We need a mechanical kitchen scale: a needle on a round dial, a loose bowl on top, no batteries. It's for home cooks who are tired of dead displays, and we plan on 50,000 a year. It must weigh 5 kg in 20 g marks and 11 lb in 1 oz marks, in a single turn of the needle. People read it standing at the worktop, so give them at least 130 mm of clear dial and don't make them stoop. The bowl should be 180 mm across or more and go in the dishwasher. The rest gets wiped with a damp cloth.

It has to live on a shelf 250 mm deep with 280 mm of headroom, take no more than 250 mm of width, and weigh 2.2 kg at most so people will actually lift it down. It touches nothing but the worktop. Cooks must be able to zero out a container of up to 1 kg and still have the full 5 kg to use. Once adjusted, it should be right to one 20 g mark, also with 2 kg sitting 50 mm off the middle. 5 kg that far off mustn't tip it or bend anything. Somebody will lean on the bowl with 20 kg, and somebody will snatch a heavy load off it. Neither may shift the zero. Our service bench must be able to open a returned scale and reset it without breaking parts.

We're an ordinary housewares maker: presses, machining, wire and tube work, moulding, die casting, welding and finishing in house or nearby, plus the usual suppliers of hardware, glass, rubber and springs.

---

**What the needle asks of the pan**

Five kilograms is 49 N, and it must turn the needle once. I start at the pinion. At module 0.5 and 20 degrees, 17 teeth is about the fewest that avoids undercutting. Its pitch radius is 4.25 mm, so a turn takes 2π × 4.25 = 26.7 mm of rack.

The simplest drive hangs the rack on the pan, which then falls 26.7 mm. That asks for a spring of 1.8 N/mm. In 1.6 mm wire, 10.8 mm outside, it needs about 45 turns, a closed body of 73 mm, and I have only 63 mm between the hooks. Thinner wire would fit, but at a higher stress, and the bowl would still have to stand 11.6 mm higher to clear the knob. A 15 mm fall with a direct rack needs a pitch circle of 4.8 mm, fewer than ten teeth. So I put a lever between them, with arms of 78 and 44 mm. The pan falls 26.7 × 44/78 = 15.1 mm, and the spring needs 3.255 N/mm. Twenty-five and a half turns of the same wire give 3.26 N/mm (Gd⁴/8D³n). Twenty-six would be 1.7% soft, and the softest of those springs would read 3.8% high, which is 0.2%, or 10 g, beyond the span adjustment's reach.

**Keeping the bowl level without friction**

A post sliding in two bushes is compact. With 2 kg placed 50 mm off centre and bushes 105 mm apart, each bush carries 9.3 N. At a friction of 0.17 the pair holds back 3.2 N, or 320 g. That is hopeless.

Two equal links, 55 mm long and 105 mm apart, do far better. The spring stands 6.5 mm behind the bowl's centre, so the worst link force is 19.6 × 56.5/105 = 10.5 N. Friction on four 2 mm pivot axes is then 0.17 × 10.5 × 1 × 4/55 = 0.13 N, or 13 g. Long links and wide spacing both cut this.

The links guide an upright, a folded channel. A chromed 6 mm steel yoke rises from it through the top cover to a platform, the cradle and the bowl. The 14 mm leg holes leave 4 mm round each leg at rest.

**A dial that leans back**

An eye 600 mm above the dial and 600 mm in front looks down at 45 degrees. Leaning the dial back 26 degrees leaves 19 degrees of obliqueness. The bowl and cradle still leave the top marks in view from about 50 degrees above level at full load.

The rack now runs along a slope while the pan falls vertically. I crank the lever by the same 26 degrees between its two arms. Both arms then swing equally either side of square to their own motion, so rack travel stays proportional to pan travel.

The dial pan is 152 mm inside and the bezel leaves 151 mm clear. The 250 gram marks stand 1.3 mm apart at 52.5 mm radius, with 177 ounce marks outside them, from zero to 11 lb. The numerals are printed: kilograms at every 200 g, 4 mm high at 42 mm radius, and pounds 5 mm high at 64 mm. At the top each 0 is set to the right of its mark, and the 5 and the 11 to the left, or they would overlap. The model leaves the print out. A housing as wide as the dial would only add sheet. Mine is 100 mm wide and the dial overhangs it, which also lets a tool reach behind the bezel.

The needle stands 3.4 mm above the dial to clear the screw heads. If it were flat, the eye at 19 degrees could misread by 3.4 × tan 19° = 1.2 mm, nearly a mark, at the quarters. So its point is bent down to 1 mm above the dial, outside the screw heads.

**Zero, span and the two stops**

Turning the dial to tare would be easy, but a 1 kg container would already have used 3 mm of the pan's fall. I move the spring's upper hook instead. A knob under the bowl turns an M3 screw in a spring nut that cannot rotate. The nut rises 3.5 mm, which tares 3.5 × 3.26 = 11.4 N, or 1.16 kg, and leaves the full stroke. One turn is about 166 g.

Springs are sorted to 2%. The rack pin slides 2.7 mm either way in the lever's slot, correcting a reading up to 3.6% high. A plugged 13 mm hole in the right side reaches its nut at 5 kg.

The upright lands on the base 1.3 mm past full stroke and meets the chassis 1.2 mm above zero. A snatched load throws it against the upper stop, and the drive pin halts the lever. I estimate 75 N, and 150 N at the worst. Across arms 25.1 mm apart that is 150 × 25.1/4/0.785 = 1,200 MPa, so the pin is a hardened dowel. The needle hub sits on a 1:10 taper, driven on 0.01 mm tight.

**Sheet, bar and dies**

At 50,000 a year, dies pay for the sheet parts.

- The bowl is drawn from 0.5 mm stainless 304. The base is drawn from 1.2 mm 430. Both open one way and have round corners.
- Housing, cover and back are 0.6 mm bright 430 from progressive dies, with drawn collars where screws bite.
- Cradle and platform are 430, 1.5 and 1 mm thick. With 5 kg on one cradle arm 50 mm out, a plain 20 mm arm sees 261 MPa at its root. Radii of 20 mm between the arms bring the peak to about 157 MPa.
- Chassis, upright, links, lever and bracket are 1.5 mm galvanised steel. Paired pivot holes are reamed in line, 1.98 mm where a pin is pressed and 2.03 mm where it runs.
- The rack is 0.8 mm brass, blanked and then milled, since its teeth are too fine for a punch. The pinion is turned and hobbed in brass.
- The dial is drawn in mild steel, with its marks struck 0.15 mm deep, then painted and pad-printed with the numerals. The lens is moulded polycarbonate.

I buy the dowel pins, screws, lock nuts, rubber feet and plug.

**Building it from the inside out**

Spring nut, top cover, knob and screw go on the open chassis first. The links are pinned to the upright and the lever's drive pin is laid in its fork. The whole is hung on the main spring from below and pinned to the chassis. Bracket, rack and pinion follow, then the rack pin and rack spring, then the yoke. The housing slides on from the front, 3 mm low, and is pushed up under the cover's rim. Base, feet and back close the case. Platform, cradle, dial and bowl go on. The needle is driven on at zero and the span is set with weights. Plug, lens, bezel and badge finish it.

**Against the brief**

- 5 kg and 11 lb in one turn, with the marks asked for: met once the span is set. The 11 lb mark stands 0.7 mm short of zero, only 0.3 mm clear of the zero mark.
- Clear dial: met, 151 mm against 130. Reading while standing: met for the eye position above.
- Bowl: met, 203 mm against 180, and 304 suits the dishwasher. It holds a little under a litre, so 5 kg means dense food or a container on top.
- Size: met, 203 wide, 220 deep and 248 mm high, against 250, 250 and 280. It touches only the worktop, on four rubber feet. Mass: met, 1.83 kg against 2.2.
- Taring 1 kg with 5 kg left: met as drawn, 1.16 kg, or 1.14 kg with the softest spring. That one needs 9.8/3.19 = 3.1 of the nut's 3.5 mm, so springs must also be sorted to 0.4 mm in length under the empty pan.
- One mark once adjusted: to be tested. The slot reaches every spring as sorted. With the needle's point 1 mm above the dial, the eye at 19 degrees can misread by 1 × tan 19° = 0.34 mm, or 5 g, at the quarters. At 5 kg the links carry 49 × 6.5/105 = 3 N, and their friction adds 0.17 × 3 × 1 × 4/55 = 0.04 N, or 4 g. That leaves 20 - 5 - 4 = 11 g for the lever, rack and pinion, whose friction I haven't worked out. Warmth can take all 11 g: 10 °C softens the spring by about 0.25%, or 12 g at 5 kg, so the kitchen's range must be settled and, if need be, a steadier spring alloy chosen. End play and tilt of the arbor can take 0.25 + 54 × 0.1/17 = 0.57 mm of the point's 1 mm, so it must be checked for rubbing.
- 2 kg 50 mm off centre: missed on paper. Forward or back I estimate about 15 g. Misreading at 2 kg adds 5 × sin 144° = 3 g, which leaves 20 - 15 - 3 = 2 g for the lever, rack and pinion, so it may miss. To one side I estimate 18 to 25 g, or 21 to 28 g with the misreading, more than a mark. Low-friction bushes and washers must be tried at the links' eight pivot holes: a friction of 0.1 would bring 25 g down to 15 g, or 18 g with the misreading, for 16 more parts. The links must be folded narrower to take the washers, as they have only 0.2 mm of play a side.
- 5 kg 50 mm off centre: tipping met. The feet are 90 mm apart, so it tips at 45 × (1 + 1.83/5) = 61 mm to the side. On the rim it would tip. The cradle holds on paper, at 157 MPa against 430's yield of at least 205; bending in the rest is to be tested.
- Leaning with 20 kg: to be tested in the middle, missed on paper 50 mm off it. The yoke alone, as a simple beam, would see 200 × 76/4/16 = 238 MPa in the middle and 100 × 14/5.45 = 257 MPa at its screw holes, past the 235 MPa yield of S235. The flanged platform screwed along it spreads the load and should lower that. The yoke is still S355, which carries both figures unaided but is harder to flatten, so its ends must be checked for cracks. With the softest spring the stop acts only about 1 mm past 5 kg. All this is for a hand in the middle. At 50 mm out a cradle arm would see 157 × 200/49 = 641 MPa and bend, and past 45 × (1 + 1.83/20) = 49 mm to the side the scale tips. The arms need ribs or thicker sheet, and the feet a wider stance.
- Snatched load: to be tested, since the blow is an estimate.
- Opening and resetting: met by layout. The bezel snaps off, the needle comes off with a puller and the case is screwed.
- Damp cloth: met for the outside, whose sheet is stainless or painted. Nothing is sealed, though, and spills can enter at the leg holes and reach galvanised parts with bare cut edges, so the leg holes need raised rims.

The links' bushes and washers, the narrower fold they need, the stiffer cradle arms, the wider feet and the leg holes' rims are not in the model that follows yet, and they hold up its release.

design.py (build123d, millimetres) builds the pieces and their assembly, and ends with product, the parts list, where each made piece names the folder of its shop programs. Its other words: bodies: what moves as one, the first standing still; joins: how the copies of a body hold; joints: a tree, each at 0 in the pose drawn; holds_by: the pair that keeps a setting, or hand, or load; stops: copies that meet at the end of a range; loops: pins that close a linkage; couples: gears, screws, belts and cables; springs: their two ends; order: each copy with the way it comes from, and how far; show: about six seconds of the product at work; along: threaded on before the wire is fixed; carries: the load of its use; yearly: how many are made in a year; spec: the ratings, loads, sizes and flows of such a product. Part 1 of 2:

FILE: design.py
"""Dial kitchen scale, 5 kg by 20 g and 11 lb by 1 oz, with a loose bowl."""
from math import acos, asin, atan2, cos, degrees, pi, radians, sin, sqrt, tan

from build123d import *


# Case
SKIN = 0.6
CASE_W, CASE_CORNER = 100, 2
TOP_Z, TOP_FRONT = 170, -26
BACK_Y, BACK_LEAN = 43, 12  # the back slopes out from its top edge, over the rear feet
LEAN = 26  # the front and the dial lean back
COVER_RIM, COVER_R = 5, 1.2
BEADS, BEAD_W, BEAD_H = [(-0.5, 48), (21, 36)], 1.5, 1  # y and length of each
LEG_HOLE = 14  # square, 4 clear of the leg all round
TOP_SCREW_X = 26.5
SIDE_SCREW_IN, SIDE_SCREW_DOWN = 9, (7.5, 137)  # from the back and its top edge
FRONT_TAB = 52
SILL_W, BACK_FLANGE, BACK_FLANGE_L, BASE_BACK = 11, 14, 148, 89
ARBOR_WINDOW, HOUSING_DROP = 16, 3  # the housing comes on so far below its place and is pushed up under the cover's rim
PLUG_HOLE, PLUG_N = 13, -11.5  # in the right side, where the span nut stands at 5 kg
BASE_T, BASE_W, BASE_CORNER_Y, BASE_TIP_Y = 1.2, 134, -113, -118.5
BASE_RIM_Z, BASE_KNEE_Z, BASE_SLOPE, BASE_DRAFT, BASE_CORNER, BASE_R = 5, 9.5, 10, 0.3, 7, 3.6
LIP_W, LIP_END_W, LIP_Z = 52, 43, 1.5
FOOT_H, FOOT_SEAT, FOOT_X, FOOT_Y = 15, 4.2, 45, (-88, 66)  # rubber feet 20 x 15, whose screws hold the housing on the base
DECK = FOOT_H + BASE_T
ROOF = TOP_Z - SKIN

# Screw holes
M3, M3_CLEAR, M3_WIDE, TOP_SCREW, TOP_CLEAR, SIDE_CLEAR, FOOT_CLEAR = 3, 3.4, 4.5, 2.5, 2.9, 3.2, 4.2
M3_COLLAR, TOP_COLLAR = (M3, 1.3), (TOP_SCREW, 1.1)  # thread and height
SIDE_COLLAR, FOOT_COLLAR, PLUG_COLLAR = (2.3, 0.7), (2.8, 1), (PLUG_HOLE, 0.8)  # bore and height, for tapping screws and the plug

# Dial: x across, u up its face, n out of the housing's front
DIAL_DOWN = 86
DIAL_T, DIAL_BORE, DIAL_H, DIAL_CORNER, DIAL_HOLE = 0.5, 152, 12, 7, 8
DIAL_R, DIAL_BRIM = 80, 1.5  # the flange that the lens lies on, and its bend
DIAL_SCREW_X, DIAL_SCREW_HOLE = 24.5, 3.6
CAPACITY, STEP, OUNCE = 5000, 20, 28.35  # grams
OZ_R, KG_R, TICK_W, TICK_DEEP = 53.5, 52.5, 0.4, 0.15
TICKS = [(-360 * k * OUNCE / CAPACITY, OZ_R, 3 if k % 4 else 4 if k % 16 else 5.5) for k in range(11 * 16 + 1)] + \
        [(-360 * k * STEP / CAPACITY, KG_R, -2.5 if k % 10 else -4.5) for k in range(CAPACITY // STEP)]  # angle, start, length
LENS_T, LENS_R, LENS_EDGE = 1.5, DIAL_R - 0.2, 1  # thickness and rim
GATE_FLAT = 79  # from the lens's centre: a flat on its rim keeps the gate's stub clear of the bezel
BEZEL_T, BEZEL_HOLE, BEZEL_CROWN, BEZEL_LIP = 0.4, 151, 2.2, 15  # the lip slopes 15 degrees
BEZEL_PLAY, SKIRT_N = 0.2, 6  # round the dial's flange, and where the skirt ends
DIMPLES, DIMPLE_R, DIMPLE_H, DIMPLE_PRESS = 3, 3, 0.6, 0.04  # they snap 0.4 behind the flange and draw the lens tight
BADGE_D, BADGE_T = 38, 0.3
NEEDLE_T, NEEDLE_L, NEEDLE_ROOT, NEEDLE_TIP, NEEDLE_EYE, TAIL_R, TAIL_ANGLE = 0.5, 54, 5.5, 0.8, 12, 23, 48
NEEDLE_LOW, NEEDLE_BEND = 1, 29  # the point's height above the dial, and the radius where it is bent down, outside the screw heads
HUB_N, HUB_D, HUB_H, HUB_NECK, HUB_BORE, HUB_HEAD_D, HUB_HEAD_H = 0.9, 6, 3, 4, 2.5, 5, 0.5
HUB_TAPER = 0.1  # 1:10, self-holding

# Bowl, cradle and yoke
BOWL_T, BOWL_D, BOWL_H, BOWL_LIP = 0.5, 203, 44, 1.4
BOWL_FLOOR, BOWL_BELLY, BOWL_CONE, BOWL_SHOULDER = 33, (90, 28), 2, (38, 41)  # outside; arcs as radius and sweep
BOWL_KICK, BOWL_KICK_R = 3, 28  # the floor is raised over the screw heads
CRADLE_T, ARM_W, ARM_GAP, ARM_SWEEP = 1.5, 20, 0.3, 35
ARM_ROOT_R = 20  # the arms widen into each other under the bowl's floor
PLATFORM_T, PLATFORM_L, PLATFORM_W, PLATFORM_FLANGE_L, PLATFORM_H, PLATFORM_SCREW_X = 1, 118, 20, 103, 5.5, 24
ROD, LEG_X, YOKE_Z, YOKE_R = 6, 38, 199.5, 12
YOKE_SEAT = 2  # a flat so far above the rod's middle keeps the platform from rocking
LEG_END_Z, FLAT_L, LEG_SCREW_Z = 117, 45, (122, 157)  # flattened ends, edgewise to the front
FLAT_T, FLAT_W, FLAT_RUN = 0.4 * ROD, 1.96 * ROD, 1.2 * ROD
PLATFORM_Z = YOKE_Z + YOKE_SEAT
BOWL_Z = PLATFORM_Z + PLATFORM_T + CRADLE_T

# Zero setting
KNOB_Y, KNOB_D, KNOB_H, KNOB_NECK, KNOB_RIM, KNOB_EDGE, KNOB_BORE = 6.5, 15, 7, 8.5, 2, 0.3, 3.2
ZERO_HEAD_D, ZERO_HEAD_H, ZERO_DOME = 4.5, 4, 1.8
ZERO_D, ZERO_PITCH, ZERO_L, ZERO_THREAD, ZERO_SHANK, ZERO_NECK, ZERO_GRIP = M3, 0.5, 27, 15, 2.85, 6, 0.06
TARE = (-1.5, 3.5)
NUT_T, NUT_W, NUT_Z, NUT_H, NUT_REACH, TONGUE_W = 2, 10, 160, 17, 10, 6

# Movement
PLATE, PLAY, END_PLAY = 1.5, 0.3, 0.5
FRAME_W, WALL_Y, CHEEK_Y, REAR_FOOT_Y, FRONT_FOOT_Y = 60, 41, 26, 56, -98.5
CHEEK_Z = (25, 157)
CHASSIS_SCREWS = [(x, y) for x in (-19, 19) for y in (-93.7, 50)]
PIN_D, PIN_L, DRIVE_PIN_L, EYE = 2, 6, 28, 4  # hardened dowel pins, ISO 8734 and DIN 6325
PIN_TIGHT, PIN_FREE = 1.98, 2.03  # reamed holes: each pin is pressed into one piece and runs in the other
BOSS, SIDE_PLAY = (1.7, 0.6), 0.2  # collar round each pressed pin, as drawn: a longer seat, and a small face for side thrust
MODULE, TEETH, PRESSURE, BACKLASH, PINION_FACE = 0.5, 17, 20, 0.04, 5
JOURNAL, JOURNAL_HOLE, ARBOR_COLLAR, ARBOR_EDGE = 2.9, 3, 5, 0.3
ARBOR_GRIP = 0.01  # the hub is driven up the taper until it is so tight: the needle stays set when the pan springs back on its stop
LINK, LINK_GAP, FIXED_Y, LOWER_Z = 55, 105, 33, 31  # two like links, long and far apart, keep the pins' friction small
LEVER, DRIVE = 78, 44  # from the lever's pivot to the rack pin and to the drive pin
SPAN_TRIM = 2.5  # the rack pin is clamped up to so far either side of LEVER, to suit the spring's rate
RACK_PIVOT, RACK_PIN_D, RACK_PIN_NECK, RACK_PIN_L = 5, 4.8, 0.9, 6.5
PIN_HEAD_D, PIN_HEAD_H, PIN_EDGE = 7, 1.2, 0.4
LINK_WEB, LINK_NOTCH, LEVER_WEB, LEVER_NECK = (1, 46), 16, (0, 8), (10, 18)  # along link and lever, from the fixed pivot
NOSE_END, NOSE_WINDOW, HOOK_HOLE = 6.7, (30, 20.5, 66), 2  # the window: its width, and from and to above the arbor
BRACKET_H, BRACKET_W, BRACKET_LEG, BRACKET_FOOT, BRACKET_SCREW, BRACKET_EAR = 17, 26, 9, 20.5, 15.5, 10
RACK_T, RACK_BACK, RACK_L, RACK_PLAIN, RACK_EYE, RACK_HOOK, RACK_SLOT, RACK_PLAY = 0.8, 10, 73, 23, 3.8, (6.2, -14), 2.8, 0.4
WEB_Y, WEB_Z, NOTCH_W, SEAT_W, POST_Y = -3, 51, 20, 16, (6.5, 10)  # the upright: back and lower edge of its web
FORK_H, FORK_SLOT, FORK_Y = 11, 2.15, (-14, -8.5)  # the slot's mouth and end
OVERLOAD, LIFT = 1.3, 1.2  # travel past full load, and above zero
SPRING_WIRE, SPRING_D, SPRING_FITTED = 1.6, 10.8, 63  # spring lengths run to the middle of the hooks' wire
LUG_R, LUG_ROOT, LUG_H, LUG_HOLE = 3.6, 4, 7, 3  # the two lugs that the spring is hooked in, from their bends
RACK_SPRING_WIRE, RACK_SPRING_D = 0.4, 5

# Worked out
PITCH_R = MODULE * TEETH / 2
RACK_TRAVEL = 2 * pi * PITCH_R  # one turn of the needle
STROKE = RACK_TRAVEL * DRIVE / LEVER  # 15.1 mm at 5 kg
SWING = degrees(asin(STROKE / 2 / LINK))  # the links stand so far above level at zero, and below it at 5 kg
SWING_UP = degrees(asin((STROKE / 2 + LIFT) / LINK)) - SWING
SWING_DOWN = degrees(asin((STROKE / 2 + OVERLOAD) / LINK)) + SWING
LEVER_SWING = degrees(asin(STROKE / 2 / DRIVE))
BACK = Pos(0, BACK_Y, TOP_Z) * Rot(X=BACK_LEAN)
DIAL = Plane((0, TOP_FRONT - DIAL_DOWN * sin(radians(LEAN)), TOP_Z - DIAL_DOWN * cos(radians(LEAN))),
             x_dir=(1, 0, 0), z_dir=(0, -cos(radians(LEAN)), sin(radians(LEAN))))
RACK_N, FRAME_N = -SKIN - BRACKET_H / 2, -SKIN - BRACKET_H
FIXED_PINS = [(FIXED_Y, LOWER_Z), (FIXED_Y, LOWER_Z + LINK_GAP)]
MOVING_PINS = [(y - LINK * cos(radians(SWING)), z + STROKE / 2) for y, z in FIXED_PINS]
LEVER_PIN = (FIXED_Y, DIAL.origin.Z + (RACK_N - LEVER * cos(radians(LEVER_SWING)) - (FIXED_Y - DIAL.origin.Y) * DIAL.z_dir.Y) / DIAL.z_dir.Z)
LEVER_AT = Pos(0, *LEVER_PIN) * Rot(X=-LEAN - LEVER_SWING)
DRIVE_HOLE = (-DRIVE * cos(radians(LEAN)), -DRIVE * sin(radians(LEAN)))  # in the lever
DRIVE_AT = (LEVER_AT * Pos(0, *DRIVE_HOLE)).position
HANG = DIAL.to_local_coords((LEVER_AT * Pos(Y=-LEVER)).position).Y  # rack pin above the arbor
RACK_AT = DIAL.location * Pos(0, HANG, RACK_N)
RACK_GAPS = [u for k in range(-20, 30) if 1 - RACK_L < (u := k * pi * MODULE - HANG) < -RACK_PLAIN]
PLUG_AT = Pos(DIAL.from_local_coords((CASE_W / 2, HANG - RACK_TRAVEL, PLUG_N))) * Rot(Y=90)
SIDE_X = LEG_X - FLAT_T / 2  # outside of the upright's flanges and of the chassis' cheeks
LINK_X = SIDE_X - PLATE - BOSS[1] - SIDE_PLAY  # outside of the links
NOSE_X = RACK_BACK + 2 * RACK_T + RACK_PLAY / 2  # inside of the lever's arms
STOP_NUT_Z = NUT_Z - NUT_T - M3_COLLAR[1] + TARE[0]
HOOK_REACH = LUG_H + (LUG_HOLE - SPRING_WIRE) / 2 - 0.1  # from a lug's bend to the middle of the wire
SPRING_Z = NUT_Z - NUT_H + NUT_T / 2 - HOOK_REACH - SPRING_FITTED
SEAT_Z = SPRING_Z - HOOK_REACH
RACK_SPRING_WAY = Vector(-NOSE_X - PLATE / 2, 0) - RACK_HOOK
RACK_SPRING_FITTED = RACK_SPRING_WAY.length - HOOK_HOLE + 2 * RACK_SPRING_WIRE
RACK_SPRING_AT = RACK_AT * Plane(RACK_HOOK, x_dir=(0, 0, 1), z_dir=RACK_SPRING_WAY).offset(HOOK_HOLE / 2 - RACK_SPRING_WIRE).location
UP = (Align.CENTER, Align.CENTER, Align.MIN)


def front_y(z, n=0):
    """Where the plane that lies n out of the housing's front crosses the height z."""
    return TOP_FRONT - (TOP_Z - z) * tan(radians(LEAN)) - n / cos(radians(LEAN))


def back_y(z):
    return BACK_Y + (TOP_Z - z) * tan(radians(BACK_LEAN))


def folded(t, *points, r=None):
    """Section of sheet t thick, folded along a centre line with the inside radius r."""
    points = [Vector(p) for p in points]
    with BuildSketch() as section:
        with BuildLine():
            last = points[0]
            for corner, after in zip(points[1:], points[2:]):
                come, go = (corner - last).normalized(), (after - corner).normalized()
                back = ((r or t) + t / 2) * tan(radians(come.get_angle(go)) / 2)
                Line(last, corner - come * back)
                TangentArc(corner - come * back, last := corner + go * back, tangent=come)
            Line(last, points[-1])
        trace(line_width=t)
    return section.sketch


def rounded(r, *points):
    """A polygon with round corners."""
    with BuildSketch() as outline:
        with BuildLine():
            FilletPolyline(*points, radius=r, close=True)
        make_face()
    return outline.sketch


def collar(d, h, t):
    """An extruded collar in sheet t thick, standing on z = 0."""
    with BuildPart() as tube:
        Cylinder((d + t) / 2, h, align=UP)
        Hole(d / 2)
    return tube.part


def pin_seats(pins):
    """Collars inside both cheeks or flanges, for the pins at (y, z)."""
    return [Pos(side * (SIDE_X - PLATE), y, z) * Rot(Y=-90 * side) * collar(*BOSS, PLATE) for side in (-1, 1) for y, z in pins]


def bores(d, holes):
    """Holes along x, at (y, z)."""
    return [Pos(0, y, z) * Cylinder(d / 2, CASE_W, rotation=(0, 90, 0), mode=Mode.PRIVATE) for y, z in holes]


def plinth(t=0):
    """The base as a solid: its outside."""
    slope = atan2(DECK - BASE_KNEE_Z, BASE_SLOPE)
    knee = BASE_KNEE_Z - t * tan(pi / 4 - slope / 2)
    with BuildPart() as body:
        for z, step, wall in ((0, -BASE_DRAFT, t), (knee, 0, t), (DECK - t, BASE_SLOPE, t * tan(slope / 2))):
            x, back, corner, tip = BASE_W / 2 - step - wall, BASE_BACK - step - wall, BASE_CORNER_Y + step + wall, BASE_TIP_Y + step + wall
            with BuildSketch(Plane.XY.offset(z)):
                add(rounded(BASE_CORNER - wall, (-x, back), (-x, corner), (0, tip), (x, corner), (x, back)))
        loft(ruled=True)
        fillet([e for e in body.edges() if e.bounding_box().min.Z > knee - 0.1 and e.bounding_box().size.Z < 0.1], BASE_R - t)
    return body.part


def make_base():
    with BuildPart() as base:
        add(plinth())
        add(plinth(BASE_T), mode=Mode.SUBTRACT)
        with BuildSketch(Plane.XZ):  # the skirt is trimmed short, but for the front lip
            Rectangle(2 * BASE_W, 2 * BASE_RIM_Z)
            Polygon((-LIP_END_W / 2, LIP_Z), (LIP_END_W / 2, LIP_Z), (LIP_W / 2, BASE_RIM_Z), (-LIP_W / 2, BASE_RIM_Z), align=None, mode=Mode.SUBTRACT)
        extrude(amount=BASE_W, mode=Mode.SUBTRACT)
        with Locations((0, BASE_BACK)):
            Box(2 * BASE_W, 2 * BASE_BACK, 2 * BASE_RIM_Z, mode=Mode.SUBTRACT)
        with Locations(*[(x, y, DECK) for x in (-FOOT_X, FOOT_X) for y in FOOT_Y]):
            Hole(FOOT_CLEAR / 2)
        with Locations(*[(x, y, DECK) for x, y in CHASSIS_SCREWS]):
            Hole(M3_CLEAR / 2)
    return base.part


def make_housing():
    x, side_n, top, sill_z = (CASE_W - SKIN) / 2, -SKIN - CASE_CORNER - 1, ROOF - COVER_R, DECK + 2 * SKIN
    u = lambda z, n: (z - DIAL.origin.Z - n * DIAL.z_dir.Z) / DIAL.y_dir.Z
    low, high, tab = u(DECK, side_n), u(top, 0), u(DECK, -SKIN)
    sill_y, rear = front_y(DECK, side_n) + 4, back_y(sill_z + 1)
    with BuildPart() as housing:
        with BuildSketch(Plane(DIAL.origin + DIAL.y_dir * low, x_dir=(1, 0, 0), z_dir=-DIAL.y_dir)):
            add(folded(SKIN, (-x, side_n), (-x, -SKIN / 2), (x, -SKIN / 2), (x, side_n), r=CASE_CORNER))
        extrude(amount=low - high)
        with BuildSketch(DIAL):  # the middle of the front stands on the base
            with Locations((0, low)):
                Rectangle(FRONT_TAB, 2 * (low - tab))
        extrude(amount=-SKIN)
        with BuildSketch(Plane.YZ.offset(CASE_W / 2)):
            nose = DIAL.from_local_coords((0, high, side_n))
            Polygon((front_y(DECK, side_n), DECK), (sill_y - 1.5, DECK), (sill_y - 1.5, sill_z + 1), (sill_y, sill_z + 1), (sill_y, sill_z),
                    (rear, sill_z), (rear, sill_z + 1), (back_y(top), top), (front_y(top, side_n), top), (nose.Y, nose.Z), align=None)
        extrude(amount=-SKIN)
        with Locations(*[BACK * Pos(CASE_W / 2, -SIDE_SCREW_IN, -down) * Rot(Y=90) for down in SIDE_SCREW_DOWN]):
            Hole(SIDE_CLEAR / 2, SKIN)
        with BuildSketch(Plane.XZ.offset(-rear)):  # sill for the screws of the feet
            add(folded(SKIN, (CASE_W / 2 - SILL_W, DECK + SKIN / 2), (x, DECK + SKIN / 2), (x, sill_z + 1)))
        extrude(amount=rear - sill_y)
        split(bisect_by=Plane.YZ)
        with Locations(*[(FOOT_X, y, DECK + SKIN) for y in FOOT_Y]):
            Hole(FOOT_COLLAR[0] / 2, SKIN)
            add(collar(*FOOT_COLLAR, SKIN))
        mirror(about=Plane.YZ)
        with Locations(PLUG_AT * Pos(Z=-SKIN) * Rot(X=180)):
            Hole(PLUG_HOLE / 2, SKIN)
            add(collar(*PLUG_COLLAR, SKIN))
        with Locations(DIAL):
            Hole(ARBOR_WINDOW / 2, SKIN)
            with Locations((-DIAL_SCREW_X, 0), (DIAL_SCREW_X, 0)):
                Hole(M3_WIDE / 2, SKIN)
    return housing.part


def make_top_cover():
    """Origin: on its top face, between the legs."""
    x, front = (CASE_W + SKIN) / 2 + 0.1, front_y(TOP_Z - SKIN / 2, SKIN / 2 + 0.1)
    with BuildPart() as cover:
        with BuildSketch(Plane.XZ.offset(-BACK_Y)):
            add(folded(SKIN, (-x, -COVER_RIM), (-x, -SKIN / 2), (x, -SKIN / 2), (x, -COVER_RIM), r=COVER_R))
        extrude(amount=BACK_Y - front - 1.5)
        with BuildSketch(Plane.YZ):
            add(folded(SKIN, (front_y(TOP_Z - COVER_RIM + 1, SKIN / 2 + 0.1), 1 - COVER_RIM), (front, -SKIN / 2), (0, -SKIN / 2), r=COVER_R))
        extrude(amount=x - COVER_R - SKIN, both=True)
        for y, length in BEADS:
            for z, mode in ((0, Mode.ADD), (-SKIN, Mode.SUBTRACT)):
                with BuildSketch(Plane((0, y, z))):
                    SlotOverall(length + 2 * BEAD_H, BEAD_W + 2 * BEAD_H)
                extrude(amount=BEAD_H, taper=45, mode=mode)
        with BuildSketch():
            with Locations((-LEG_X, 0), (LEG_X, 0)):
                RectangleRounded(LEG_HOLE, LEG_HOLE, 2)
            with Locations((0, KNOB_Y)):
                Circle(KNOB_BORE / 2)
                with GridLocations(2 * TOP_SCREW_X, 0, 2, 1):
                    Circle(TOP_CLEAR / 2)
        extrude(amount=-SKIN, mode=Mode.SUBTRACT)
    return cover.part


def make_back():
    # Origin on its outside, at the height of the top
    x, top = CASE_W / 2 - 1.5 * SKIN, SKIN + COVER_R / 2
    with BuildPart() as back:
        with BuildSketch(Plane.XY.offset(-top)):
            add(folded(SKIN, (-x, -BACK_FLANGE), (-x, -SKIN / 2), (x, -SKIN / 2), (x, -BACK_FLANGE)))
        extrude(amount=-BACK_FLANGE_L)
        with BuildSketch(Plane.XZ), Locations((0, -top)):
            Rectangle(2 * x - 3 * SKIN, (TOP_Z - DECK - 2 * SKIN) / cos(radians(BACK_LEAN)) - top, align=(Align.CENTER, Align.MAX))
        extrude(amount=SKIN)
        with Locations(*[Pos(side * (x - SKIN / 2), -SIDE_SCREW_IN, -down) * Rot(Y=-90 * side) for side in (-1, 1) for down in SIDE_SCREW_DOWN]):
            Hole(SIDE_COLLAR[0] / 2, SKIN)
            add(collar(*SIDE_COLLAR, SKIN))
    return back.part

def make_chassis():
    # An arch that carries links and lever behind, the spring on top and the pinion in front
    half, n = PLATE / 2, FRAME_N - PLATE / 2
    low, high, wall, x = DECK + half, ROOF - half, WALL_Y - half, SIDE_X - half
    with BuildPart() as chassis:
        with BuildSketch(Plane.YZ):
            add(folded(PLATE, (REAR_FOOT_Y, low), (wall, low), (wall, high), (front_y(high, n), high), (front_y(low, n), low), (FRONT_FOOT_Y, low)))
        extrude(amount=FRAME_W / 2, both=True)
        with BuildSketch(Plane.XY.offset(CHEEK_Z[0])):
            add(folded(PLATE, (-x, CHEEK_Y), (-x, wall), (x, wall), (x, CHEEK_Y)))
        extrude(amount=CHEEK_Z[1] - CHEEK_Z[0])
        with BuildSketch(Plane.XY.offset(ROOF)), Locations((0, POST_Y[0])):  # wings over the upright's posts
            RectangleRounded(2 * LEG_X, 2 * EYE, 1, align=(Align.CENTER, Align.MIN))
        extrude(amount=-PLATE)
        with BuildSketch(Plane.XZ.offset(-WALL_Y)), Locations((0, NUT_Z + TARE[1] + 1)):  # slot for the spring nut's tongue
            RectangleRounded(TONGUE_W + 2 * PLAY, NUT_H, 0.8, align=(Align.CENTER, Align.MAX))
        extrude(amount=PLATE, mode=Mode.SUBTRACT)
        with BuildSketch(DIAL.offset(FRAME_N)):
            Circle(JOURNAL_HOLE / 2)
            with Locations((0, NOSE_WINDOW[1])):
                RectangleRounded(NOSE_WINDOW[0], NOSE_WINDOW[2] - NOSE_WINDOW[1], 1, align=(Align.CENTER, Align.MIN))
        extrude(amount=-PLATE, mode=Mode.SUBTRACT)
        add(pin_seats([*FIXED_PINS, LEVER_PIN]))
        add(bores(PIN_TIGHT, [*FIXED_PINS, LEVER_PIN]), mode=Mode.SUBTRACT)
        with Locations((0, KNOB_Y, ROOF)):
            Hole(KNOB_BORE / 2, PLATE)
        with Locations(*[Pos(x, KNOB_Y, ROOF - PLATE) * Rot(X=180) for x in (-TOP_SCREW_X, TOP_SCREW_X)]):
            Hole(TOP_SCREW / 2, PLATE)
            add(collar(*TOP_COLLAR, PLATE))
        with Locations(*[Pos(x, y, DECK + PLATE) for x, y in CHASSIS_SCREWS],
                       *[DIAL.location * Pos(0, u, FRAME_N - PLATE) * Rot(X=180) for u in (-BRACKET_SCREW, BRACKET_SCREW)]):
            Hole(M3 / 2, PLATE)
            add(collar(*M3_COLLAR, PLATE))
    return chassis.part

def lug(t):
    """The round end of a lug that stands on z = 0, in the plane y = 0, with its hole for the spring's hook."""
    with BuildPart() as end:
        with BuildSketch(Plane.XZ), Locations((0, LUG_H)):
            Circle(LUG_R)
            split(bisect_by=Plane.ZX.offset(LUG_H))
            Rectangle(2 * LUG_R, LUG_H - LUG_ROOT, align=(Align.CENTER, Align.MAX))
            Circle(LUG_HOLE / 2, mode=Mode.SUBTRACT)
        extrude(amount=t / 2, both=True)
    return end.part


def make_upright():
    # Its flanges run from base to yoke. It lands on the base just past full load, and its posts meet the chassis when it is lifted
    x, mid, root, front = SIDE_X - PLATE / 2, WEB_Y - PLATE / 2, WEB_Y - 2 * PLATE, MOVING_PINS[1][0] - EYE - 1
    low, top, shoulder, high = DECK + STROKE + OVERLOAD, DRIVE_AT.Z + FORK_H / 2, LEG_END_Z + FLAT_L, ROOF - PLATE - LIFT
    near, far = POST_Y
    with BuildPart() as upright:
        with BuildSketch(Plane.YZ.offset(SIDE_X)):
            add(rounded([2, 2, 1, 2, 1, 1, 1, 5, 5], (front, low), (root, low), (root, top + 3), (far, top + 3), (far, high), (near, high),
                        (near, shoulder), (root, shoulder), (front, MOVING_PINS[1][1] + EYE)))
        extrude(amount=-PLATE)
        with Locations(*[Pos(SIDE_X - PLATE, 0, z) * Rot(Y=-90) for z in LEG_SCREW_Z]):
            Hole(M3 / 2, PLATE)
            add(collar(*M3_COLLAR, PLATE))
        mirror(about=Plane.YZ)
        with BuildSketch(Plane.XY.offset(WEB_Z)):
            add(folded(PLATE, (-x, root - 1), (-x, mid), (x, mid), (x, root - 1)))
        extrude(amount=top - WEB_Z)
        with BuildSketch(Plane.XZ.offset(-WEB_Y)):  # spring seat and fork are bent out of these notches
            with Locations((0, SEAT_Z + 2.5 * PLATE)):
                RectangleRounded(NOTCH_W, SEAT_Z, 0.9, align=(Align.CENTER, Align.MAX))
            with Locations((-2.5 * PLATE, top - FORK_H - 2)):
                RectangleRounded(2 - FORK_Y[0], 2 * FORK_H, 0.9, align=(Align.MIN, Align.MIN))
        extrude(amount=PLATE, mode=Mode.SUBTRACT)
        with BuildSketch(Plane.YZ):
            add(folded(PLATE, (mid, SEAT_Z + 3 * PLATE), (mid, SEAT_Z), (KNOB_Y, SEAT_Z), (KNOB_Y, SEAT_Z + LUG_ROOT)))
        extrude(amount=SEAT_W / 2, both=True)
        add(Pos(0, KNOB_Y, SEAT_Z) * lug(PLATE))
        with BuildSketch(Plane.XY.offset(top)):  # the fork stands in the middle, close to the spring, where a tilt of the pan doesn't move it
            add(folded(PLATE, (-3 * PLATE, mid), (0, mid), (0, FORK_Y[0])))
        extrude(amount=-FORK_H)
        with BuildSketch(Plane.YZ), Locations((FORK_Y[1], DRIVE_AT.Z)):
            RectangleRounded(FORK_H, FORK_SLOT, 0.5, align=(Align.MAX, Align.CENTER))
        extrude(amount=PLATE, both=True, mode=Mode.SUBTRACT)
        add(pin_seats(MOVING_PINS))
        add(bores(PIN_TIGHT, MOVING_PINS), mode=Mode.SUBTRACT)
    return upright.part


def saddle(outside, start, end):
    """The web of a link or lever, from start to end along -y, bent down to an arm on either side."""
    x, web = outside - PLATE / 2, EYE + 1.5 * PLATE
    with BuildPart() as part:
        with BuildSketch(Plane.XZ.offset(start)):
            add(folded(PLATE, (-x, EYE - 1), (-x, web), (x, web), (x, EYE - 1)))
        extrude(amount=end - start)
    return part.part


def make_lever():
    # It carries only the rack. Its weight keeps the drive pin on the fork's lower prong, and its arms, along -y, are cranked up
    # from that pin by the dial's lean, so that the rack's travel is in proportion to the stroke. Origin on its pivot
    tips = [Vector(-DRIVE + side * EYE, -EYE).rotate(Axis.Z, LEAN) for side in (1, -1)]
    roots = [(tip.X - (-EYE - tip.Y) * tan(radians(LEAN)), -EYE) for tip in tips]
    end, neck, eye = -LEVER - NOSE_END, -LEVER_NECK[0], EYE - 0.5
    with BuildPart() as lever:
        with BuildSketch(Plane.YZ.offset(LINK_X)):
            add(rounded([eye, eye, 2, 0], (EYE, EYE), (EYE, -EYE), (-LEVER_WEB[1], -EYE), (-LEVER_WEB[1], EYE)))
        extrude(amount=-PLATE)
        with BuildSketch(Plane.YZ.offset(NOSE_X)):
            add(rounded([0, 2, 2, eye, eye, 2, 2, 2], (neck, EYE), (neck, -EYE), roots[0], *tips, roots[1], (end, -EYE), (end, EYE)))
        extrude(amount=PLATE)
        mirror(about=Plane.YZ)
        add([saddle(LINK_X, *LEVER_WEB), saddle(NOSE_X + PLATE, *LEVER_NECK)])
        with BuildSketch(Plane.XY.offset(EYE + PLATE)):
            Rectangle(2 * (NOSE_X - PLATE), LEVER_NECK[1], align=(Align.CENTER, Align.MAX))
        extrude(amount=PLATE)
        add(bores(PIN_FREE, [(0, 0)]), mode=Mode.SUBTRACT)
        with BuildSketch(Plane.YZ.offset(NOSE_X)):
            with Locations((-LEVER, 0)):  # sets the span
                RectangleRounded(M3_CLEAR + 2 * SPAN_TRIM, M3_CLEAR, 0.3)
            with Locations(DRIVE_HOLE):
                Circle(PIN_TIGHT / 2)
        extrude(amount=PLATE, mode=Mode.SUBTRACT)
        with BuildSketch(Plane.YZ.offset(-NOSE_X)):
            with Locations((-LEVER, 0)):  # for the rack spring
                Circle(HOOK_HOLE / 2)
            with Locations(DRIVE_HOLE):
                Circle(PIN_FREE / 2)
        extrude(amount=-PLATE, mode=Mode.SUBTRACT)
    return lever.part


def make_link():
    # Origin on its fixed pivot; the spring passes through the notch of the upper one
    with BuildPart() as link:
        with BuildSketch(Plane.YZ.offset(LINK_X)), Locations((-LINK / 2, 0)):
            SlotCenterToCenter(LINK, 2 * EYE)
        extrude(amount=-PLATE)
        mirror(about=Plane.YZ)
        add(saddle(LINK_X, *LINK_WEB))
        with BuildSketch(), Locations((0, -LINK_NOTCH)):
            RectangleRounded(NOTCH_W, LINK, 3, align=(Align.CENTER, Align.MAX))
        extrude(amount=2 * EYE, mode=Mode.SUBTRACT)
        add(bores(PIN_FREE, [(0, 0), (-LINK, 0)]), mode=Mode.SUBTRACT)
    return link.part


def make_spring_nut():
    # Origin on its top face, in the plane of the legs. The tongue keeps it from turning, the ears stop it under the chassis
    top, low, y = -NUT_T / 2, NUT_T / 2 - NUT_H, KNOB_Y - NUT_REACH
    ear, high = NUT_W / 2 + 1.5 * NUT_T, ROOF - PLATE - NUT_Z - TARE[1]
    with BuildPart() as nut:
        with BuildSketch(Plane.YZ):
            add(folded(NUT_T, (KNOB_Y, top), (y, top), (y, low), (KNOB_Y, low), (KNOB_Y, low - LUG_ROOT)))
        extrude(amount=NUT_W / 2, both=True)
        add(Pos(0, KNOB_Y, low) * Rot(Y=180) * lug(NUT_T))
        with BuildSketch(Plane.XZ.offset(-KNOB_Y)):
            add(folded(NUT_T, (-ear, high), (-ear, top), (ear, top), (ear, high)))
        extrude(amount=NUT_W / 2, both=True)
        with BuildSketch(), Locations((0, KNOB_Y)):
            RectangleRounded(TONGUE_W, WALL_Y + 0.5 - KNOB_Y, 0.5, align=(Align.CENTER, Align.MIN))
        extrude(amount=-NUT_T)
        with Locations(Pos(0, KNOB_Y, -NUT_T) * Rot(X=180)):
            Hole(ZERO_D / 2, NUT_T)
            add(collar(*M3_COLLAR, NUT_T))
    return nut.part


def make_bracket():
    # Front bearing of the pinion, guide of the rack and seat of the dial. Origin on its top
    top, low, leg = -PLATE / 2, PLATE / 2 - BRACKET_H, BRACKET_LEG - PLATE / 2
    with BuildPart() as bracket:
        with BuildSketch(Plane.YZ):
            add(folded(PLATE, (-BRACKET_FOOT, low), (-leg, low), (-leg, top), (leg, top), (leg, low), (BRACKET_FOOT, low)))
        extrude(amount=BRACKET_W / 2, both=True)
        with BuildSketch():
            SlotCenterToCenter(2 * DIAL_SCREW_X, BRACKET_EAR)
        extrude(amount=-PLATE)
        Hole(JOURNAL_HOLE / 2, PLATE)
        with Locations(*[Pos(x, 0, -PLATE) * Rot(X=180) for x in (-DIAL_SCREW_X, DIAL_SCREW_X)]):
            Hole(M3 / 2, PLATE)
            add(collar(*M3_COLLAR, PLATE))
        with Locations((0, -BRACKET_SCREW), (0, BRACKET_SCREW)):
            Hole(M3_CLEAR / 2)
        with BuildSketch(Plane.XZ):
            with Locations((RACK_BACK + RACK_PLAY, -BRACKET_H / 2)):
                RectangleRounded(RACK_BACK - PITCH_R + 2, RACK_SLOT, 0.3, align=(Align.MAX, Align.CENTER))
        extrude(amount=BRACKET_LEG, both=True, mode=Mode.SUBTRACT)
    return bracket.part


def make_rack(gaps=RACK_GAPS):
    # Origin on its pin, which lies in the plane of the teeth
    tip, root, slope, x = PITCH_R - MODULE, PITCH_R + 1.25 * MODULE, tan(radians(PRESSURE)), RACK_BACK + 1.5 * RACK_T
    half = lambda at: (pi * MODULE + BACKLASH) / 4 + (PITCH_R - at) * slope
    top, low, deep = -RACK_EYE - 2, -RACK_EYE - 7, -4.5
    with BuildPart() as rack:
        with BuildSketch():
            add(rounded([0.5, 0.5, 0.5, 0], (tip, top), (tip, -RACK_L), (RACK_BACK, -RACK_L), (RACK_BACK, top)))
            if gaps:
                with Locations(*[(0, u) for u in gaps]):
                    Polygon((tip, -half(tip)), (root, -half(root)), (root, half(root)), (tip, half(tip)), align=None, mode=Mode.SUBTRACT)
            with Locations(RACK_HOOK):
                Circle(HOOK_HOLE / 2, mode=Mode.SUBTRACT)
        extrude(amount=RACK_T / 2, both=True)
        with BuildSketch(Plane.XZ.offset(-top)):
            add(folded(RACK_T, (RACK_BACK - 1, 0), (x, 0), (x, deep)))
        extrude(amount=top - low)
        with BuildSketch(Plane.YZ.offset(x)):
            Polygon((top, deep), (0, deep), (0, -1.5 * RACK_T), (top, -1.5 * RACK_T), align=None)
            add(rounded([0.5, *[RACK_EYE - 0.3] * 3], (-RACK_EYE, deep), (RACK_EYE, deep), (RACK_EYE, RACK_EYE), (-RACK_EYE, RACK_EYE)))
            Circle(RACK_PIVOT / 2, mode=Mode.SUBTRACT)
        extrude(amount=RACK_T / 2, both=True)
    return rack.part


# Pinion, from the rear end of its arbor: diameter and n at the front end of each step; then the taper for the hub
ARBOR_TIP, ARBOR_END = HUB_BORE + ARBOR_GRIP, HUB_N + HUB_H
ARBOR_START = FRAME_N - PLATE - 0.5
ARBOR = [(JOURNAL, FRAME_N + END_PLAY / 2), (ARBOR_COLLAR, RACK_N - PINION_FACE / 2), (MODULE * (TEETH + 2), RACK_N + PINION_FACE / 2),
         (ARBOR_COLLAR, -SKIN - PLATE - END_PLAY / 2), (JOURNAL, ARBOR_END - (JOURNAL - ARBOR_TIP) / HUB_TAPER)]


def make_pinion():
    # Origin on the dial's centre
    base, root, tip = PITCH_R * cos(radians(PRESSURE)), PITCH_R - 1.25 * MODULE, PITCH_R + MODULE
    involute = lambda r: tan(acos(base / r)) - acos(base / r)
    gap = lambda r: degrees((pi * MODULE + BACKLASH) / 4 / PITCH_R + involute(max(r, base)) - involute(PITCH_R))
    point = lambda r: Vector(r, 0).rotate(Axis.Z, gap(r))
    with BuildSketch() as tooth_gap:
        with BuildLine():
            Line(point(root), point(base))
            Spline(*[point(base + (tip + 0.1 - base) * k / 5) for k in range(6)])
            mirror(about=Plane.XZ)
            for r in (root, tip + 0.1):
                Line(point(r), (point(r).X, -point(r).Y))
        make_face()
    with BuildPart() as pinion:
        for (d, end), start in zip(ARBOR, [ARBOR_START, *(n for _, n in ARBOR)]):
            with Locations((0, 0, start)):
                Cylinder(d / 2, end - start, align=UP)
        with Locations((0, 0, end)):
            Cone(JOURNAL / 2, ARBOR_TIP / 2, ARBOR_END - end, align=UP)
        chamfer(pinion.edges().sort_by(Axis.Z)[0], ARBOR_EDGE)
        with BuildSketch(Plane.XY.offset(RACK_N)):
            with PolarLocations(0, TEETH, 180 / TEETH):
                add(tooth_gap.sketch)
        extrude(amount=PINION_FACE / 2, both=True, mode=Mode.SUBTRACT)
    return pinion.part


def make_rack_pin():
    # A shoulder bolt whose square neck can't turn in the lever's slot. Origin under the shoulder
    with BuildPart() as pin:
        Cylinder(RACK_PIN_D / 2, RACK_T + RACK_PLAY, align=UP)
        with Locations((0, 0, RACK_T + RACK_PLAY)):
            Cylinder(PIN_HEAD_D / 2, PIN_HEAD_H, align=UP)
        fillet(pin.edges().sort_by(Axis.Z)[-1], PIN_EDGE)
        with BuildSketch():
            RectangleRounded(M3, M3, 0.4)
        extrude(amount=-RACK_PIN_NECK)
        Cylinder(M3 / 2, RACK_PIN_L, align=UP, rotation=(180, 0, 0))
    return pin.part


def ticks():
    return [Rot(Z=angle) * Pos(0, r + length / 2, DIAL_T) * Box(TICK_W, abs(length), 2 * TICK_DEEP) for angle, r, length in TICKS]


def dial_line(start, end):
    """Centre line of the dial's section, between two radii."""
    mid, wall = DIAL_T / 2, (DIAL_BORE + DIAL_T) / 2
    with BuildLine() as line:
        FilletPolyline((start, mid), (wall, mid), (wall, DIAL_H - mid), (end, DIAL_H - mid), radius=(DIAL_CORNER + mid, DIAL_BRIM + mid))
    return line.line


def make_dial():
    floor = DIAL_BORE / 2 - DIAL_CORNER - 1
    with BuildPart() as face:
        Cylinder(floor, DIAL_T, align=UP)
        Hole(DIAL_HOLE / 2)
        with GridLocations(2 * DIAL_SCREW_X, 0, 2, 1):
            Hole(DIAL_SCREW_HOLE / 2)  # oversize, to centre the scale on the arbor
    with BuildPart() as rim:
        with BuildSketch(Plane.XZ):
            trace(dial_line(floor, DIAL_R), DIAL_T)
        revolve()
    return (face.part - ticks()).fuse(rim.part, glue=True)


def make_needle():
    """The tail balances the point, which is bent down close to the dial."""
    spread = TAIL_R * tan(radians(TAIL_ANGLE / 2))
    mid, drop = NEEDLE_T / 2, HUB_N + HUB_H - DIAL_T - NEEDLE_LOW
    with BuildPart() as needle:
        with BuildSketch(Plane.XY.offset(-2 * drop)):
            Polygon((0, 0), (-spread, -TAIL_R), (spread, -TAIL_R), align=None)
            Circle(TAIL_R, mode=Mode.INTERSECT)
            Polygon((-NEEDLE_ROOT / 2, 0), (NEEDLE_ROOT / 2, 0), (NEEDLE_TIP / 2, NEEDLE_L), (-NEEDLE_TIP / 2, NEEDLE_L), align=None)
            Circle(NEEDLE_EYE / 2)
            fillet(vertices(), 0.3)
            Circle(HUB_NECK / 2, mode=Mode.SUBTRACT)
        extrude(amount=4 * drop)
        with BuildSketch(Plane.YZ.offset(-TAIL_R)):
            add(folded(NEEDLE_T, (-TAIL_R - 1, mid), (NEEDLE_BEND, mid), (NEEDLE_BEND + drop, mid - drop), (NEEDLE_L + 1, mid - drop)))
        extrude(amount=2 * TAIL_R, mode=Mode.INTERSECT)
    return needle.part


def make_hub(head_d=HUB_HEAD_D, head_h=HUB_HEAD_H):
    # Its neck is staked over the needle
    with BuildPart() as hub:
        Cylinder(HUB_D / 2, HUB_H, align=UP)
        Cylinder(HUB_NECK / 2, HUB_H + NEEDLE_T, align=UP)
        with Locations((0, 0, HUB_H + NEEDLE_T)):
            Cylinder(head_d / 2, head_h, align=UP)
        Hole(HUB_BORE / 2)
        Cone((HUB_BORE + HUB_TAPER * HUB_H) / 2, HUB_BORE / 2, HUB_H, align=UP, mode=Mode.SUBTRACT)
    return hub.part


def make_lens():
    with BuildPart() as lens:
        Cylinder(LENS_R, LENS_T, align=UP)
        fillet(lens.edges().filter_by(GeomType.CIRCLE).sort_by(Axis.Z)[-1], LENS_EDGE)
        split(bisect_by=Plane.XZ.offset(GATE_FLAT), keep=Keep.BOTTOM)
    return lens.part


CROWN_R = DIAL_R + BEZEL_PLAY - BEZEL_CROWN
CROWN_N = DIAL_H + LENS_T - BEZEL_CROWN / cos(radians(BEZEL_LIP)) + (CROWN_R - BEZEL_HOLE / 2) * tan(radians(BEZEL_LIP))  # the lip bears on the lens


def make_bezel(dimpled=True):
    """It is pushed on by hand, and prised off where the dial overhangs the housing."""
    r, centre = DIAL_R + BEZEL_PLAY + BEZEL_T / 2, DIAL_R + BEZEL_PLAY - DIMPLE_H + DIMPLE_R
    n = DIAL_H - DIAL_T - sqrt((DIMPLE_R - DIMPLE_PRESS) ** 2 - (centre - DIAL_R) ** 2)
    with BuildPart() as bezel:
        with BuildSketch(Plane.XZ):
            with BuildLine():
                crown = CenterArc((CROWN_R, CROWN_N), r - CROWN_R, 0, 90 + BEZEL_LIP)
                PolarLine(crown @ 1, BEZEL_CROWN, 180 + BEZEL_LIP)
                Line((r, CROWN_N), (r, SKIRT_N))
            trace(line_width=BEZEL_T)
            Rectangle(BEZEL_HOLE, DIAL_R, mode=Mode.SUBTRACT)
            chamfer(vertices().group_by(Axis.X)[0], 0.1)  # broken in polishing
        revolve()
        if dimpled:
            with Locations((0, 0, n)), PolarLocations(centre, DIMPLES, 90):
                Sphere(DIMPLE_R)
                Sphere(DIMPLE_R - BEZEL_T, mode=Mode.SUBTRACT)
            with BuildSketch():
                Circle(2 * r)
                Circle(r + BEZEL_T / 2, mode=Mode.SUBTRACT)
            extrude(amount=2 * DIAL_H, mode=Mode.SUBTRACT)
    return bezel.part


def make_badge():
    with BuildPart() as badge:
        Cylinder(BADGE_D / 2, BADGE_T, align=UP)
    return badge.part


def flank(inward, start, sweep):
    """The bowl's flank from the radius start, as a line that lies so far inside its outer face."""
    with BuildLine() as line:
        floor = Line((start, inward), (BOWL_FLOOR, inward))
        belly = JernArc(floor @ 1, floor % 1, BOWL_BELLY[0] - inward, BOWL_BELLY[1])
        cone = PolarLine(belly @ 1, BOWL_CONE, BOWL_BELLY[1])
        shoulder = JernArc(cone @ 1, cone % 1, BOWL_SHOULDER[0] - inward, sweep)
    return line.line, shoulder @ 1, shoulder % 1

def bowl_line():
    """Centre line of the bowl's section, from its axis to past the trimmed edge of its lip."""
    mid, lip = BOWL_T / 2, BOWL_LIP + BOWL_T / 2
    arcs, end, way = flank(mid, BOWL_FLOOR - 0.1, BOWL_SHOULDER[1])
    with BuildLine() as line:
        FilletPolyline((0, BOWL_KICK + mid), (BOWL_KICK_R - 1, BOWL_KICK + mid), (BOWL_FLOOR - 1.5, mid), (BOWL_FLOOR - 0.1, mid), radius=3)
        add(arcs)
        wall = Line(end, end + way * ((BOWL_H - mid - lip * (1 - way.X) - end.Y) / way.Y))
        brim = JernArc(wall @ 1, way, lip, -BOWL_BELLY[1] - BOWL_SHOULDER[1] - 45)
        PolarLine(brim @ 1, 1.5, -45)
    return line.line


def make_bowl():
    with BuildPart() as bowl:
        with BuildSketch(Plane.XZ):
            trace(bowl_line(), BOWL_T)
        revolve()
        Cylinder(BOWL_D / 2, 3 * BOWL_H, mode=Mode.INTERSECT)
    return bowl.part


def make_cradle():
    """Its four arms follow the bowl and keep it central. Origin on the bowl's floor."""
    arcs, end, way = flank(-CRADLE_T / 2, -ARM_GAP, ARM_SWEEP)
    with BuildPart() as arm:
        with BuildSketch(Plane.XZ):
            trace(arcs, CRADLE_T)
        extrude(amount=ARM_W / 2, both=True)
        with BuildSketch(Plane((end.X, 0, end.Y), x_dir=(0, 1, 0), z_dir=(way.Y, 0, -way.X))):
            Circle(ARM_W / 2)
            split(bisect_by=Plane.XZ, keep=Keep.BOTTOM)
        extrude(amount=CRADLE_T / 2, both=True)
    with BuildPart() as cradle:
        with PolarLocations(ARM_GAP, 4):
            add(arm.part)
        fillet(cradle.edges().filter_by(Axis.Z).sort_by_distance((0, 0, 0))[:4], ARM_ROOT_R)
        with GridLocations(2 * PLATFORM_SCREW_X, 0, 2, 1):
            Hole(M3_CLEAR / 2)
    return cradle.part


def make_platform():
    y, top, low = (PLATFORM_W - PLATFORM_T) / 2, PLATFORM_T / 2, PLATFORM_T - PLATFORM_H
    with BuildPart() as platform:
        with BuildSketch(Plane.YZ):
            add(folded(PLATFORM_T, (-y, low), (-y, top), (y, top), (y, low)))
        extrude(amount=PLATFORM_FLANGE_L / 2, both=True)
        with BuildSketch():
            RectangleRounded(PLATFORM_L, PLATFORM_W - 4 * PLATFORM_T, 1)
        extrude(amount=PLATFORM_T)
        with GridLocations(2 * PLATFORM_SCREW_X, 0, 2, 1):
            Hole(M3_CLEAR / 2)
    return platform.part


def make_yoke():
    """Origin in the middle of its top run."""
    flat = LEG_END_Z + FLAT_L - YOKE_Z
    with BuildPart() as yoke:
        with BuildLine(Plane.XZ):
            FilletPolyline((0, 0), (LEG_X, 0), (LEG_X, flat + FLAT_RUN), radius=YOKE_R)
        with BuildSketch(Plane.YZ):
            Circle(ROD / 2)
        sweep()
        with BuildSketch(Plane((LEG_X, 0, flat + FLAT_RUN))):
            Circle(ROD / 2)
        with BuildSketch(Plane((LEG_X, 0, flat))) as end:
            Rectangle(FLAT_T, FLAT_W)
        loft()
        extrude(end.sketch, -FLAT_L)
        with Locations(*[Pos(LEG_X, 0, z - YOKE_Z) * Rot(Y=90) for z in LEG_SCREW_Z]):
            Hole(M3_CLEAR / 2)
        with Locations((PLATFORM_SCREW_X, 0)):
            Hole(M3 / 2)
        split(bisect_by=Plane.XY.offset(YOKE_SEAT), keep=Keep.BOTTOM)
        mirror(about=Plane.YZ)
    return yoke.part

def make_knob():
    with BuildPart() as knob:
        Cylinder(KNOB_NECK / 2, KNOB_H, align=UP)
        with Locations((0, 0, KNOB_H - KNOB_RIM)):
            Cylinder(KNOB_D / 2, KNOB_RIM, align=UP)  # knurled
        chamfer([e for e in knob.edges().filter_by(GeomType.CIRCLE) if e.radius > KNOB_NECK / 2], KNOB_EDGE)
        Hole(KNOB_BORE / 2)
    return knob.part


def make_zero_screw():
    """Origin under its head; the neck is knurled into the knob."""
    with BuildPart() as screw:
        Cylinder(ZERO_SHANK / 2, ZERO_L, align=UP, rotation=(180, 0, 0))
        with Locations((0, 0, -ZERO_L)):
            Cylinder(ZERO_D / 2, ZERO_THREAD, align=UP)
        Cylinder((KNOB_BORE + ZERO_GRIP) / 2, ZERO_NECK, align=UP, rotation=(180, 0, 0))
        Cylinder(ZERO_HEAD_D / 2, ZERO_HEAD_H, align=UP)
        fillet(screw.edges().sort_by(Axis.Z)[-1], ZERO_DOME)
    return screw.part


def make_coil(d, wire, length):
    with BuildPart() as coil:
        Cylinder(d / 2, length, align=UP)
        Hole(d / 2 - wire)
    return coil.part


def make_main_spring():
    return make_coil(SPRING_D, SPRING_WIRE, SPRING_FITTED)


def make_rack_spring():
    return make_coil(RACK_SPRING_D, RACK_SPRING_WIRE, RACK_SPRING_FITTED)


def make_screw(d, length):
    """Pan head: ISO 7045, or a pointed tapping screw."""
    head, high, point = {2.5: (5, 2.1, 0), 3: (5.6, 2.4, 0), 2.9: (5.5, 2.4, 2.3), 3.5: (6.6, 2.9, 2.8)}[d]
    with BuildPart() as screw:
        Cylinder(head / 2, high, align=UP)
        fillet(screw.edges().sort_by(Axis.Z)[-1], high * 0.6)
        Cylinder(d / 2, length - point, align=UP, rotation=(180, 0, 0))
        if point:
            with Locations((0, 0, -length)):
                Cone(d / 10, d / 2, point, align=UP)
        with Locations((0, 0, high)), PolarLocations(0, 2, angular_range=180):
            Box(d, d / 4, high, mode=Mode.SUBTRACT)
    return screw.part


def make_pivot_pin(length=PIN_L):
    """ISO 8734, hardened and ground. Origin on the end that goes in first."""
    lead = 0.35
    with BuildPart() as pin:
        with Locations((0, 0, lead)):
            Cylinder(PIN_D / 2, length - lead, align=UP)
        fillet(pin.edges().sort_by(Axis.Z)[-1], 0.08 * PIN_D)
        Cone(PIN_D / 2 - lead * tan(radians(15)), PIN_D / 2, lead, align=UP)
    return pin.part


def make_drive_pin():
    """DIN 6325, hardened and ground: it halts lever and needle when the pan springs back on its stop."""
    return make_pivot_pin(DRIVE_PIN_L)


def make_lock_nut():
    """ISO 10511 M3."""
    with BuildPart() as nut:
        with BuildSketch():
            RegularPolygon(5.5 / 2, 6, major_radius=False)
        extrude(amount=2.4)
        with Locations((0, 0, 2.4)):
            Cone(5.2 / 2, 4.4 / 2, 1.6, align=UP)
        Hole(M3 / 2)
    return nut.part


def make_plug():
    """Origin under its head; four fingers wedge behind the hole."""
    shank = PLUG_HOLE / 2 - 0.05
    with BuildPart() as plug:
        with BuildSketch(Plane.XZ):
            Polygon((0, 0), (shank - 1.1, 0), (shank - 1.1, -9.5), (shank - 0.5, -9.5), (shank + 0.4, -3.8), (shank, -1.1), (shank, 0),
                    (8.25, 0), (8.25, 1.2), (4, 1.5), (0, 1.5), align=None)
        revolve()
        with Locations((0, 0, -10)), PolarLocations(0, 2, angular_range=180):
            Box(2 * PLUG_HOLE, 1.6, 9.2, align=UP, mode=Mode.SUBTRACT)
    return plug.part


def make_foot():
    with BuildPart() as foot:
        with Locations((0, 0, -FOOT_H)):
            Cone(17 / 2, 20 / 2, FOOT_H, align=UP)
            fillet(foot.edges().group_by(Axis.Z)[0], 1.5)
            Cylinder(9 / 2, FOOT_H - FOOT_SEAT, align=UP, mode=Mode.SUBTRACT)
        Hole(4.3 / 2)
        add(make_foot_washer(), mode=Mode.SUBTRACT)
    return foot.part


def make_foot_washer():
    with BuildPart() as washer:
        with Locations((0, 0, -FOOT_SEAT)):
            Cylinder(10.6 / 2, 1, align=UP)
        Hole(4.3 / 2)
    return washer.part


if __name__ == "__main__":
    dial, pin, link, foot, washer = DIAL.location, make_pivot_pin(), make_link(), make_foot(), make_foot_washer()
    m3x5, m3x10, lock_nut = make_screw(M3, 5), make_screw(M3, 10), make_lock_nut()
    top_screw, side_screw, foot_screw = make_screw(TOP_SCREW, 4), make_screw(2.9, 6.5), make_screw(3.5, 9.5)
    feet = [Pos(x, y, FOOT_H) for x in (-FOOT_X, FOOT_X) for y in FOOT_Y]
    assembly = Compound(children=[
        Location() * make_base(),  # Base-1
        Location() * make_housing(),  # Housing-1
        Pos(Z=TOP_Z) * make_top_cover(),  # Top cover-1
        BACK * make_back(),  # Back-1
        Location() * make_chassis(),  # Chassis-1
        Location() * make_upright(),  # Upright-1
        LEVER_AT * make_lever(),  # Lever-1
        *[Pos(0, y, z) * Rot(X=-SWING) * link for y, z in FIXED_PINS],  # Link
        *[Pos(side * (LINK_X - PIN_L / 2), y, z) * Rot(Y=90 * side) * pin for y, z in [*MOVING_PINS, *FIXED_PINS, LEVER_PIN] for side in (-1, 1)],  # Pivot pin
        Pos(DRIVE_AT + (DRIVE_PIN_L / 2, 0, 0)) * Rot(Y=-90) * make_drive_pin(),  # Drive pin-1
        LEVER_AT * Pos(NOSE_X, -LEVER) * Rot(Y=-90) * make_rack_pin(),  # Rack pin-1
        LEVER_AT * Pos(NOSE_X + PLATE, -LEVER) * Rot(Y=90) * lock_nut,  # Span nut-1
        Pos(Z=NUT_Z) * make_spring_nut(),  # Spring nut-1
        Pos(0, KNOB_Y, SPRING_Z) * Rot(Z=90) * make_main_spring(),  # Main spring-1
        Pos(0, KNOB_Y, TOP_Z) * make_knob(),  # Zero knob-1
        Pos(0, KNOB_Y, TOP_Z + KNOB_H) * make_zero_screw(),  # Zero screw-1
        Pos(0, KNOB_Y, STOP_NUT_Z) * Rot(X=180) * lock_nut,  # Stop nut-1
        dial * Pos(Z=-SKIN) * make_bracket(),  # Pinion bracket-1
        RACK_AT * make_rack(),  # Rack-1
        RACK_SPRING_AT * make_rack_spring(),  # Rack spring-1
        dial * make_pinion(),  # Pinion-1
        dial * make_dial(),  # Dial-1
        dial * Pos(Z=HUB_N) * make_hub(),  # Needle hub-1
        dial * Pos(Z=HUB_N + HUB_H) * make_needle(),  # Needle-1
        dial * Pos(Z=DIAL_H) * make_lens(),  # Lens-1
        dial * make_bezel(),  # Bezel-1
        dial * Pos(Z=DIAL_H + LENS_T) * make_badge(),  # Badge-1
        Pos(Z=YOKE_Z) * make_yoke(),  # Yoke-1
        Pos(Z=PLATFORM_Z) * make_platform(),  # Platform-1
        Pos(Z=BOWL_Z) * make_cradle(),  # Cradle-1
        Pos(Z=BOWL_Z) * make_bowl(),  # Bowl-1
        PLUG_AT * make_plug(),  # Plug-1
        *[at * foot for at in feet],  # Foot
        *[at * washer for at in feet],  # Foot washer
        *[at * Pos(Z=-FOOT_SEAT) * Rot(X=180) * foot_screw for at in feet],  # Foot screw
        *[Pos(x, y, FOOT_H) * Rot(X=180) * m3x5 for x, y in CHASSIS_SCREWS],  # Chassis screw
        *[dial * Pos(0, u, FRAME_N + PLATE) * m3x5 for u in (-BRACKET_SCREW, BRACKET_SCREW)],  # Bracket screw
        *[dial * Pos(x, 0, DIAL_T) * m3x5 for x in (-DIAL_SCREW_X, DIAL_SCREW_X)],  # Dial screw
        *[Pos(x, KNOB_Y, TOP_Z) * top_screw for x in (-TOP_SCREW_X, TOP_SCREW_X)],  # Cover screw
        *[BACK * Pos(side * CASE_W / 2, -SIDE_SCREW_IN, -down) * Rot(Y=90 * side) * side_screw for side in (-1, 1) for down in SIDE_SCREW_DOWN],  # Back screw
        *[Pos(side * (SIDE_X + FLAT_T), 0, z) * Rot(Y=90 * side) * m3x5 for side in (-1, 1) for z in LEG_SCREW_Z],  # Yoke screw
        *[Pos(x, 0, BOWL_Z) * m3x10 for x in (-PLATFORM_SCREW_X, PLATFORM_SCREW_X)],  # Cradle screw
    ])


def made(name, material, finish, **more):
    return {name: {"folder": name.lower().replace(" ", "_"), "material": material, "finish": finish, **more}}


def copies(name, *numbers):
    return [f"{name}-{k}" for k in numbers]


def put(names, way, travel):
    return {"put": names, "from": list(way), "travel": travel}


X, Y, Z, N = Vector(1, 0, 0), Vector(0, 1, 0), Vector(0, 0, 1), DIAL.z_dir
BRIGHT, GALVANISED = ("stainless steel 430", "polished stainless steel"), ("galvanised steel DX51D", "zinc steel")
product = {
    "name": "Dial kitchen scale, 5 kg",
    "yearly": 50000,
